Technicians who patch network cabinets need a tidy way to lead cables up and down beside the equipment. Loose bundles hide ports, hang on plugs and get caught in the door. We need a vertical rack cable duct: an upright trough with a removable cover, fixed to the front of a cabinet's side upright. It must let cables out sideways near their ports. Cables are added one at a time with plugs already fitted, while the cabinet runs, and must stay in their exits when the cover is off.

The cabinet is 800 mm wide. Its uprights have 9.5 mm square holes for M6 cage nuts, three to each 44.45 mm (1 U), spaced 15.875, 15.875 and 12.7 mm. Depending on the cabinet, the hole column stands 265 to 330 mm from the cabinet's middle. The duct must fit the left or right upright.

| Need | Target or limit |
|---|---|
| Yearly volume | 4,000 ducts |
| Room across, from the cabinet's middle | 241.3 mm (edge of equipment panels) to 400 mm |
| Room forward of the upright | 100 mm |
| Height, two ducts end to end | fit within 42 U (1,867 mm), span at least 34 U |
| Mass of one duct | 1.8 kg at most |
| Capacity | 70 cables of 6 mm at 40% fill or less |
| Cable exits, each side | at least 2 in every U |
| Cable diameters at the exits | 6 to 7 mm |
| Cable load, downward | 50 N |
| Cover, on and off | by hand, no tool, 40 N at most |
| Closed cover, pushed downward | holds 10 N throughout its life |
| Metal parts to cabinet | under 0.1 ohm |
| Non-metal parts | flame class V-0 |
| Service | indoors, -5 to 50 °C |

---

**Finding room beside the panels**

The cabinet settles the width first. The hole column can be as near as 265 mm to the cabinet's middle, and the panels end at 241.3. If I put one row of screws on the duct's centre line, an 87 mm duct reaches in to 265 - 43.5 = 221.5 mm and covers the panels' edges. So the screws go off centre, 24 mm from the middle, and the row nearer the equipment is used. The duct then begins at 265 - 19.5 = 245.5 mm. With the column at 330 it ends at 330 + 24 + 43.5 = 397.5 mm, inside the 400. A duct 110 wide with its screws equally near the edge would end at 420.5, so 87 is close to the most I can have.

I put a row on each side of the centre line. One row would serve both uprights if the installer turned the duct end for end; two rows let it go on either way up.

Each duct is 862 long. Two can't quite butt: from one duct's screws to the next duct's, the upright's holes offer 860.4, 873.1 or 876.3 mm, so a gap of at least 11 mm stays between them. With 11 mm, neighbouring slots would be 45 mm apart across the joint, and one U might find a single exit. The fitting instructions therefore put the lower duct's screws in the bottom holes of their U and the upper duct's in the top ones, 876.3 mm on. The gap is then 14 mm and the span 1,738 mm, or 39.1 U. The screws sit 8 U apart, 355.6 mm, at the middle and towards both ends.

**Plastic trough, steel back**

Folding the whole duct from 1 mm steel gives about 2.1 kg, over the limit, and puts sheet edges against the cables. An all-PVC duct would be about 0.8 kg, but the rack screws would clamp plastic. An M6 screw at 3 N·m pulls with about 2.5 kN; on the 80 mm² under a small washer that is 31 MPa, and PVC creeps away from it.

I therefore split the work. A PVC channel holds the cables, and a 1 mm galvanised steel plate behind it takes the screws. Holes of 20 mm in the channel's floor let the screw heads bear on steel. The plate has 14 mm flanges, which raise its second moment of area from about 7 to about 1,350 mm⁴. They end 13 mm above the floor's back, 2 mm below the cable slots. A 2 mm plate would add another 0.75 kg and break the mass limit.

The channel is 80 wide and 87 deep with 2.5 mm walls. Its free section is about 6,100 mm². Seventy 6 mm cables occupy 1,980 mm², so the fill is 32%.

**Fingers that hold both cable and cover**

Closed holes would mean threading plugs, so the slots open at the front. Two exits in every U need a pitch below 22.2 mm. I take 18, with slots 8 wide, which leaves fingers 10 wide. A 12.5 pitch would leave 4.5 mm fingers with about a tenth of the sideways stiffness, too weak to keep a cable in.

The mouths narrow to 5 mm, with R4 corners to lead the cable in. A 6 mm cable spreads each finger by 0.5 mm, against about 4 N; a 7 mm cable doubles both. There are 47 slots a side, and a 15 mm band beside the floor stays whole.

The same fingers catch the cover. Near its front each wall steps inward to make room for the cover's flanges, so the cover lies flush at 80 wide. Each finger head then kinks outward into a barb. The cover's lips ride down a 35° slope, push the fingers in by 2.8 mm and drop behind a 60° flank. That bends a 57 mm finger to a strain of 3 × 1.25 × 2.8 / 57² = 0.32% if its root is rigid, and the floor's give lowers it. A square flank would need a separate release; at 60° the cover cams itself free when pulled.

With a rigid root each finger needs about 1.8 N at the barb. At a friction of 0.25, pressing on a dozen heads at once takes about 12 × 1.8 × 1.15 = 25 N. Peeling four heads from one end takes about 4 × 1.8 × 3.5 = 25 N. The cover is only 1.5 mm thick so that it can peel.

**Stopping the upright cover from sliding**

A snapped cover can still slide down its own lips. A stop at the lower end would be surer, but it would have to be at both ends for a duct that goes either way up. I use friction: two 6 × 6 mm neoprene sponge strips in the cover's corners, overlapping the free position of the finger tips by 1.9 mm. The fingers stay bent and press outward. I estimate 0.28 N a finger, or 27 N over 96 fingers. On bare PVC at 0.25 that holds 7 N; on sponge at about 0.8 it holds 21 N.

The price is some play. With the barbs held about 1.5 mm inward, their flanks stand 1.5 × tan 30° = 0.9 mm off the lips, and only the strips take this up.

**Letting the PVC grow**

PVC grows by about 58 millionths per kelvin more than steel. From 20 to 50 °C that is 0.23 mm at the inner rivets, 130 mm from the middle, and 0.68 mm at the outer ones, 390 mm out. Ordinary rivets would clamp the floor and make it bow. Mine have 5 mm shoulders, 0.1 taller than the floor is thick. The inner four stand in 6 mm holes and the outer four in 8 × 6 slots, giving 0.5 and 1.5 mm each way. The channel is 858 long, so its ends stay inside the plate's.

Because of these clearances only the inner rivets carry the cables, and with the floor grown or shrunk only one pair of them. That is 25 N on 5 × 2.5 mm, or 2 MPa.

**Making and assembling it**

At 4,000 a year I need about 3.4 km each of two profiles, which suits extrusion; moulds 858 mm long with undercut barbs do not. Extrusion asks for one constant section, even walls and rounded corners. The channel is sawn, then a router cuts the floor holes and the slots, whose ends are round for the cutter. The free walls must lean out slightly, never in, or the strips lose their grip.

The plate is punched and countersunk on a turret, bent twice on a brake and powder coated. Lands of 20 mm round the rack slots are masked on both faces, so toothed washers meet bare zinc. Plugs keep the powder out of the rivet holes and their countersinks too: on the coat alone the rivets might not be bonded, so their upset tails fill bare metal. Coating comes before assembly because PVC can't go through the oven. The rivets are cold headed in C10C steel and zinc plated black. The sponge strip is bought and cut to length; screws, toothed washers and cage nuts aren't part of the duct, and the buyer has still to be asked whether the cabinet brings them.

For assembly, the plate lies flanges up and the channel goes between them. The eight rivets go in, a bar inside the channel backs their heads, and their tails are upset flush behind. The strips are stuck into the cover, and the cover is pressed on.

**Check against the brief**

- Volume: suits these processes; not costed.
- Room across: met, 245.5 to 397.5 mm, with the screws centred in their slots.
- Room forward: met, 89.5 mm, or 90.4 with the cover's play drawn out.
- Height: met, 1,738 mm and 39.1 U, with the 14 mm gap.
- Mass: met, about 1.55 kg.
- Capacity: met, 32% fill.
- Exits: met along each duct, and at the joint between two with their screws 876.3 mm apart. The U lines, halfway across the 12.7 mm spaces, then lie 393.7, 438.2 and 482.6 mm above the lower duct's middle and the slots at 396, 414, 462.3 and 480.3, two to each U.
- Cable diameters: 6 to 7 mm pass and are held by the 5 mm mouths; the push needed is to be tested.
- Cable load: not shown yet. If eight fingers share it, even at their tips, that gives 6.25 N × 68 mm / 41.7 mm³ = 10 MPa. PVC yields at about 50 MPa at room temperature, but this load lasts for years and at up to 50 °C. How many fingers share it, and what the chosen grade bears in creep when hot, must be worked out before release. All 50 N on one tip would give 82 MPa, more than PVC bears without yielding.
- Cover by hand: about 25 N each way by estimate; to be tested.
- Cover sliding: missed. The strips hold about 21 N when new, but I expect about 4 N once the PVC has relaxed and the walls have leaned in. That holds the cover's own 2.1 N, not the 10 N. Before release the cover must get a stop that doesn't rely on grip, works either way up and doesn't hinder the peeling; the model doesn't have it yet. First samples need a slide test after a soak at 50 °C.
- Earthing: to be tested, for the plate and for the rivets, whose upset tails fill bare metal.
- Flame class: channel and cover need a PVC grade rated V-0 at 1.5 mm, the cover's wall; it is still to be chosen. The sponge is flame retardant, but its class is still to be confirmed.
- Temperature: growth is allowed for; the cover's grip when hot is to be tested.

design.py (build123d, millimetres) builds the pieces and their assembly, and ends with product, the parts list, where each made piece names the folder of its shop programs. Its other words: bodies: what moves as one, the first standing still; joins: how the copies of a body hold; joints: a tree, each at 0 in the pose drawn; holds_by: the pair that keeps a setting, or hand, or load; stops: copies that meet at the end of a range; followers: pushed along until they touch; order: each copy with the way it comes from, and how far; show: about six seconds of the product at work; stands: false if it is held, hung or bolted down; mounted: what a wall, door or bench holds; set: formed after fitting; comes_out: pulls right out; part_of: the larger machine; limbs: a latch, tab or flap that bends as part of its piece; carries: the load of its use; yearly: how many are made in a year; spec: the ratings, loads, sizes and flows of such a product; tools: tool points with their payload.

FILE: design.py
"""Vertical rack cable duct: a slotted PVC channel with a snap-on cover, riveted to a steel back plate.

Each piece has x along the duct, y across it and z from the rack toward the cover.
"""
from math import cos, radians, tan

from build123d import *


# Channel
LENGTH = 858
WIDTH = 80
DEPTH = 87  # from the floor's back to the finger tips
WALL = 2.5
CORNER_R, STEP_R = 2.5, 1.75  # on the middle of the wall
STEP_Z, NECK_Z = 70, 72.5  # between these the wall turns inward, to make room for the cover's flange
BARB, BARB_R = 2.7, 0.5  # each head kinks outward over the cover's lip
CATCH_ANGLE, LEAD_ANGLE = 60, 35  # of the barb's two flanks to the cover's way
SLOTS = 47
SLOT_PITCH = 18
SLOT_W = 8
ROOT_Z, SLOT_END_Z = 15, 74
MOUTH_W = 5  # narrower than a patch cable
MOUTH_R = 4  # the heads' round corners lead a cable in

# Cover: a lip on each flange hooks under the finger heads
COVER_WALL = 1.5
COVER_H = 15
COVER_R = 1.25  # on the middle of the wall
LIP_GAP = 0.2  # to the neck of an unbent finger

# Sponge strips in the cover's corners grip the finger tips, which dent them, to hold the upright cover from sliding
STRIP = 6  # square
PRELOAD = 1.9  # the finger bends by most of it; the lip then still lies 1.3 under the barb

# Back plate
PLATE_L = 862
PLATE_W = 87
SHEET = 1
BEND_R = 1
FLANGE_H = 14
NOTCH = 8  # the flanges stop short of the ends
END_W = 82  # the web between the notches
PLATE_R = 2

# The duct goes on the side upright of an 800 wide cabinet, not on the 19 inch rail: with the upright's holes
# 265 to 330 from the cabinet's middle, it stands clear of the 482.6 panels and their screws.
# M6 or 12-24 screws at the EIA-310 spacing, in either row
RACK_U = 44.45
RACK_PITCH = 8 * RACK_U
RACK_ROWS = 48
RACK_SLOT_L, RACK_SLOT_W = 12, 7
ACCESS_D = 20  # through the floor, so that the screws' heads bear on steel
BOND_D = 20  # bare zinc round each slot, on both faces: the screws' toothed washers earth the plate

# Shoulder rivets, flush behind, hold both edges of the floor down and leave it free to grow with heat
RIVET_PITCH, RIVET_ROWS = 260, 60
RIVET_HEAD_D, RIVET_HEAD_H, RIVET_RIM = 10, 1.5, 0.4
SHOULDER_D, SHOULDER_H = 5, WALL + 0.1
RIVET_HOLE, SINK_D = 3.3, 4.5  # in the plate, with a 90 degree countersink behind, both kept free of powder
FLOOR_HOLE, FLOOR_SLOT_L = 6, 8  # the inner rivets stand in holes, the outer ones in slots

SLOT_XS = [(i - (SLOTS - 1) / 2) * SLOT_PITCH for i in range(SLOTS)]
RACK_POINTS = [(i * RACK_PITCH, side * RACK_ROWS / 2) for i in (-1, 0, 1) for side in (-1, 1)]
INNER_RIVETS, OUTER_RIVETS = ([(end * i * RIVET_PITCH, side * RIVET_ROWS / 2) for end in (-1, 1) for side in (-1, 1)] for i in (0.5, 1.5))
RIVET_POINTS = INNER_RIVETS + OUTER_RIVETS
SET_TAIL = [(RIVET_HOLE / 2, 0), (RIVET_HOLE / 2, (SINK_D - RIVET_HOLE) / 2 - SHEET), (SINK_D / 2, -SHEET), (0, -SHEET)]  # fills the countersink
STRIP_Y = WIDTH / 2 - COVER_WALL - STRIP / 2
NECK_Y = STRIP_Y - STRIP / 2 + PRELOAD - WALL / 2  # on the middle of the wall
LIP_Y, LIP_Z = NECK_Y + (WALL + COVER_WALL) / 2 + LIP_GAP, DEPTH + 1.5 * COVER_WALL - COVER_H  # the centre of its round tip


def both_sides(points):
    """Half of a section, from the middle outward, with its mirror image before it."""
    return [(-y, z) for y, z in reversed(points)] + points


def channel_section():
    # The grip strips hold the fingers bent in; they are drawn unbent, with their tips in the sponge
    side, rise = (WIDTH - WALL) / 2, radians(90 - CATCH_ANGLE)
    catch_z = LIP_Z + (WALL + COVER_WALL) / 2 / cos(rise) - (LIP_Y - NECK_Y) * tan(rise)  # this flank lies on the lip
    crest_z = catch_z + BARB * tan(rise)
    lead_z = crest_z + BARB / tan(radians(LEAD_ANGLE))
    middle = [(side, WALL / 2), (side, STEP_Z), (NECK_Y, NECK_Z), (NECK_Y, catch_z), (NECK_Y + BARB, crest_z),
              (NECK_Y, lead_z), (NECK_Y, DEPTH - WALL / 2)]
    radii = [CORNER_R, STEP_R, STEP_R, STEP_R, 0, STEP_R]
    with BuildSketch() as section:
        with BuildLine():
            FilletPolyline(*both_sides(middle), radius=radii[::-1] + radii)
            offset(amount=WALL / 2, kind=Kind.INTERSECTION)
        make_face()
        fillet(section.vertices().filter_by(lambda v: catch_z < v.Y < lead_z - WALL and abs(v.X) > NECK_Y + WALL / 4), BARB_R)
    return section.sketch


def cover_section():
    side = (WIDTH - COVER_WALL) / 2
    middle = [(side, DEPTH + COVER_WALL / 2), (side, LIP_Z), (LIP_Y, LIP_Z)]
    with BuildSketch() as section:
        with BuildLine():
            FilletPolyline(*both_sides(middle), radius=COVER_R)
            offset(amount=COVER_WALL / 2)
        make_face()
    return section.sketch


def slot_outline():
    mouth, flare = MOUTH_W / 2, MOUTH_W / 2 + MOUTH_R + 1
    with BuildSketch() as slot:
        Polygon(*both_sides([(mouth, STEP_Z), (mouth, DEPTH), (flare, DEPTH), (flare, DEPTH + 1)]), align=None)
        fillet(slot.vertices().group_by(Axis.Y)[1].sort_by(Axis.X)[1:3], MOUTH_R)
        with Locations((0, (ROOT_Z + SLOT_END_Z) / 2)):
            SlotOverall(SLOT_END_Z - ROOT_Z, SLOT_W, rotation=90)
    return slot.sketch


def make_channel():
    with BuildPart() as channel:
        with BuildSketch(Plane.YZ):
            add(channel_section())
        extrude(amount=LENGTH / 2, both=True)
        # Cable slots through both walls; the flared mouths leave a wide head on each finger
        slot = slot_outline()
        with BuildSketch(Plane.XZ):
            with Locations([(x, 0) for x in SLOT_XS]):
                add(slot)
        extrude(amount=WIDTH, both=True, mode=Mode.SUBTRACT)
        # Holes in the floor
        with BuildSketch():
            with Locations(INNER_RIVETS):
                Circle(FLOOR_HOLE / 2)
            with Locations(OUTER_RIVETS):
                SlotOverall(FLOOR_SLOT_L, FLOOR_HOLE)
            with Locations(RACK_POINTS):
                Circle(ACCESS_D / 2)
        extrude(amount=WALL, mode=Mode.SUBTRACT)
    return channel.part


def make_cover():
    with BuildPart() as cover:
        with BuildSketch(Plane.YZ):
            add(cover_section())
        extrude(amount=LENGTH / 2, both=True)
    return cover.part


def make_grip_strip():
    with BuildPart() as strip:
        Box(LENGTH, STRIP, STRIP, align=(Align.CENTER, Align.CENTER, Align.MAX))
    return strip.part


def make_back_plate():
    with BuildPart() as plate:
        with BuildSketch(Plane.YZ) as section:
            Rectangle(PLATE_W, FLANGE_H, align=(Align.CENTER, Align.MIN))
            with Locations((0, SHEET)):
                Rectangle(PLATE_W - 2 * SHEET, FLANGE_H, align=(Align.CENTER, Align.MIN), mode=Mode.SUBTRACT)
            fillet(section.vertices().group_by(Axis.Y)[1], BEND_R)
            fillet(section.vertices().group_by(Axis.Y)[0], BEND_R + SHEET)
        extrude(amount=PLATE_L / 2 - NOTCH, both=True)
        fillet(plate.edges().filter_by(Axis.Y).group_by(Axis.Z)[-1], PLATE_R)
        # The web runs on past the flanges
        with BuildSketch():
            RectangleRounded(PLATE_L, END_W, PLATE_R)
        extrude(amount=SHEET)
        # Rack slots and rivet holes
        with BuildSketch():
            with Locations(RACK_POINTS):
                SlotOverall(RACK_SLOT_L, RACK_SLOT_W, rotation=90)
        extrude(amount=SHEET, mode=Mode.SUBTRACT)
        with Locations([Location((x, y, 0), (180, 0, 0)) for x, y in RIVET_POINTS]):
            CounterSinkHole(RIVET_HOLE / 2, SINK_D / 2, counter_sink_angle=90)
    return plate.part


def rivet_dome():
    return TangentArc((0, SHOULDER_H + RIVET_HEAD_H), (RIVET_HEAD_D / 2, SHOULDER_H + RIVET_RIM), tangent=(1, 0))


def make_rivet(tail=SET_TAIL):
    with BuildPart() as rivet:
        with BuildSketch(Plane.XZ):
            with BuildLine():
                dome = rivet_dome()
                add(dome)
                Polyline(dome @ 1, (RIVET_HEAD_D / 2, SHOULDER_H), (SHOULDER_D / 2, SHOULDER_H), (SHOULDER_D / 2, 0), *tail, dome @ 0)
            make_face()
        revolve(axis=Axis.Z)
    return rivet.part


if __name__ == "__main__":
    duct = Location((0, 0, PLATE_W / 2), (90, 0, 0))
    strip, rivet = make_grip_strip(), make_rivet()
    assembly = Compound(children=[
        duct * Pos(0, 0, -SHEET) * make_back_plate(),  # Back plate-1
        duct * make_channel(),  # Channel-1
        duct * make_cover(),  # Cover-1
        *[duct * Pos(0, side * STRIP_Y, DEPTH) * strip for side in (1, -1)],  # Grip strip
        *[duct * Pos(x, y) * rivet for x, y in RIVET_POINTS],  # Rivet
    ])

FINGER_BEND = 4  # degrees inward; the barbs pass the lips at 3
COVER_OFF = 80
FRONT = [0, -1, 0]
rivets = [f"Rivet-{i + 1}" for i in range(len(RIVET_POINTS))]
strips = {"Grip strip-1": 1, "Grip strip-2": -1}
rows = {"upper fingers": 1, "lower fingers": -1}

product = {
    "name": "Vertical rack cable duct",
    "yearly": 4000,
    "pieces": {
        "Back plate": {"folder": "back_plate", "material": "galvanised steel DX51D", "finish": "black paint"},  # powder coat
        "Channel": {"folder": "channel", "material": "PVC", "finish": "#2a2a2d plastic"},
        "Cover": {"folder": "cover", "material": "PVC", "finish": "#2a2a2d plastic"},
        "Grip strip": {"bought": f"self-adhesive neoprene sponge strip {STRIP} x {STRIP}, flame retardant, cut to {LENGTH}",
                       "material": "foam", "finish": "black foam", "grams": 5},
        "Rivet": {"folder": "rivet", "material": "cold-heading steel C10C", "finish": "blackened steel", "set": True},  # black zinc plate
    },
    "bodies": {"duct": ["Back plate-1", "Channel-1", *rivets], "cover": ["Cover-1", *strips]},
    "joins": [*[[rivet, "Back plate-1", "stake"] for rivet in rivets], *[[strip, "Cover-1", "glue"] for strip in strips]],
    "limbs": [{"name": row, "of": "Channel-1",
               "box": [[-LENGTH / 2 - 1, min(0, side * WIDTH), ROOT_Z + SLOT_W / 2], [LENGTH / 2 + 1, max(0, side * WIDTH), DEPTH + 1]],
               "at": [0, -ROOT_Z - SLOT_W / 2, PLATE_W / 2 + side * (WIDTH - WALL) / 2], "axis": [side, 0, 0], "range": [0, FINGER_BEND]}
              for row, side in rows.items()],
    "joints": [{"name": "cover", "type": "slide", "on": "duct", "moves": "cover", "at": [0, -DEPTH, PLATE_W / 2], "axis": FRONT,
                "range": [0, COVER_OFF], "comes_out": True, "holds_by": ["upper fingers", "Cover-1"]}],
    "followers": [{"joint": row, "between": [row, "Cover-1"], "toward": -1} for row in rows],  # the lips cam the heads inward
    "stops": [{"joint": "cover", "at": 0, "between": ["Cover-1", "upper fingers"]}],  # the tips of both rows meet it
    "order": [
        {"put": ["Back plate-1"]},
        {"put": ["Channel-1"], "from": FRONT, "travel": 30},
        # The rivets go in past the heads; a bar inside the channel backs them while their tails are upset
        *[{"put": [rivet for rivet, (_, y) in zip(rivets, RIVET_POINTS) if y * side > 0], "path": [[0, -10, 0], [0, 0, -10 * side], [0, -90, 0]]}
          for side in (1, -1)],
        {"group": "cover", "steps": [{"put": ["Cover-1"]},
                                     *[{"put": [strip], "from": [0, 0, -side], "travel": 20} for strip, side in strips.items()]]},
        {"put": ["@cover"], "from": FRONT, "travel": 30},  # the lips bend the fingers in as their tips pass the strips
    ],
    "show": [
        {"move": {"cover": COVER_H}, "seconds": 1.8},
        {"move": {"cover": COVER_OFF}, "seconds": 1.2},
        {"move": {"cover": COVER_H}, "seconds": 1.2},
        {"move": {"cover": 0}, "seconds": 1.8},
    ],
    "carries": [{"on": ["Channel-1"], "newtons": 50, "way": [-1, 0, 0]}],  # the cables' weight, with the duct upright
    "stands": False,
    "mounted": ["Back plate-1"],
    "part_of": "800 wide 19 inch rack cabinet",
    "spec": {
        "size": [PLATE_L, 90, PLATE_W],
        "grams": 1550,
        "celsius": [-5, 50],
        "mates": [["Back plate-1", f"holes {RACK_PITCH:g}"]],
        "swap": {"pull": FRONT, "grip": "Cover-1", "tools": False},
    },
}
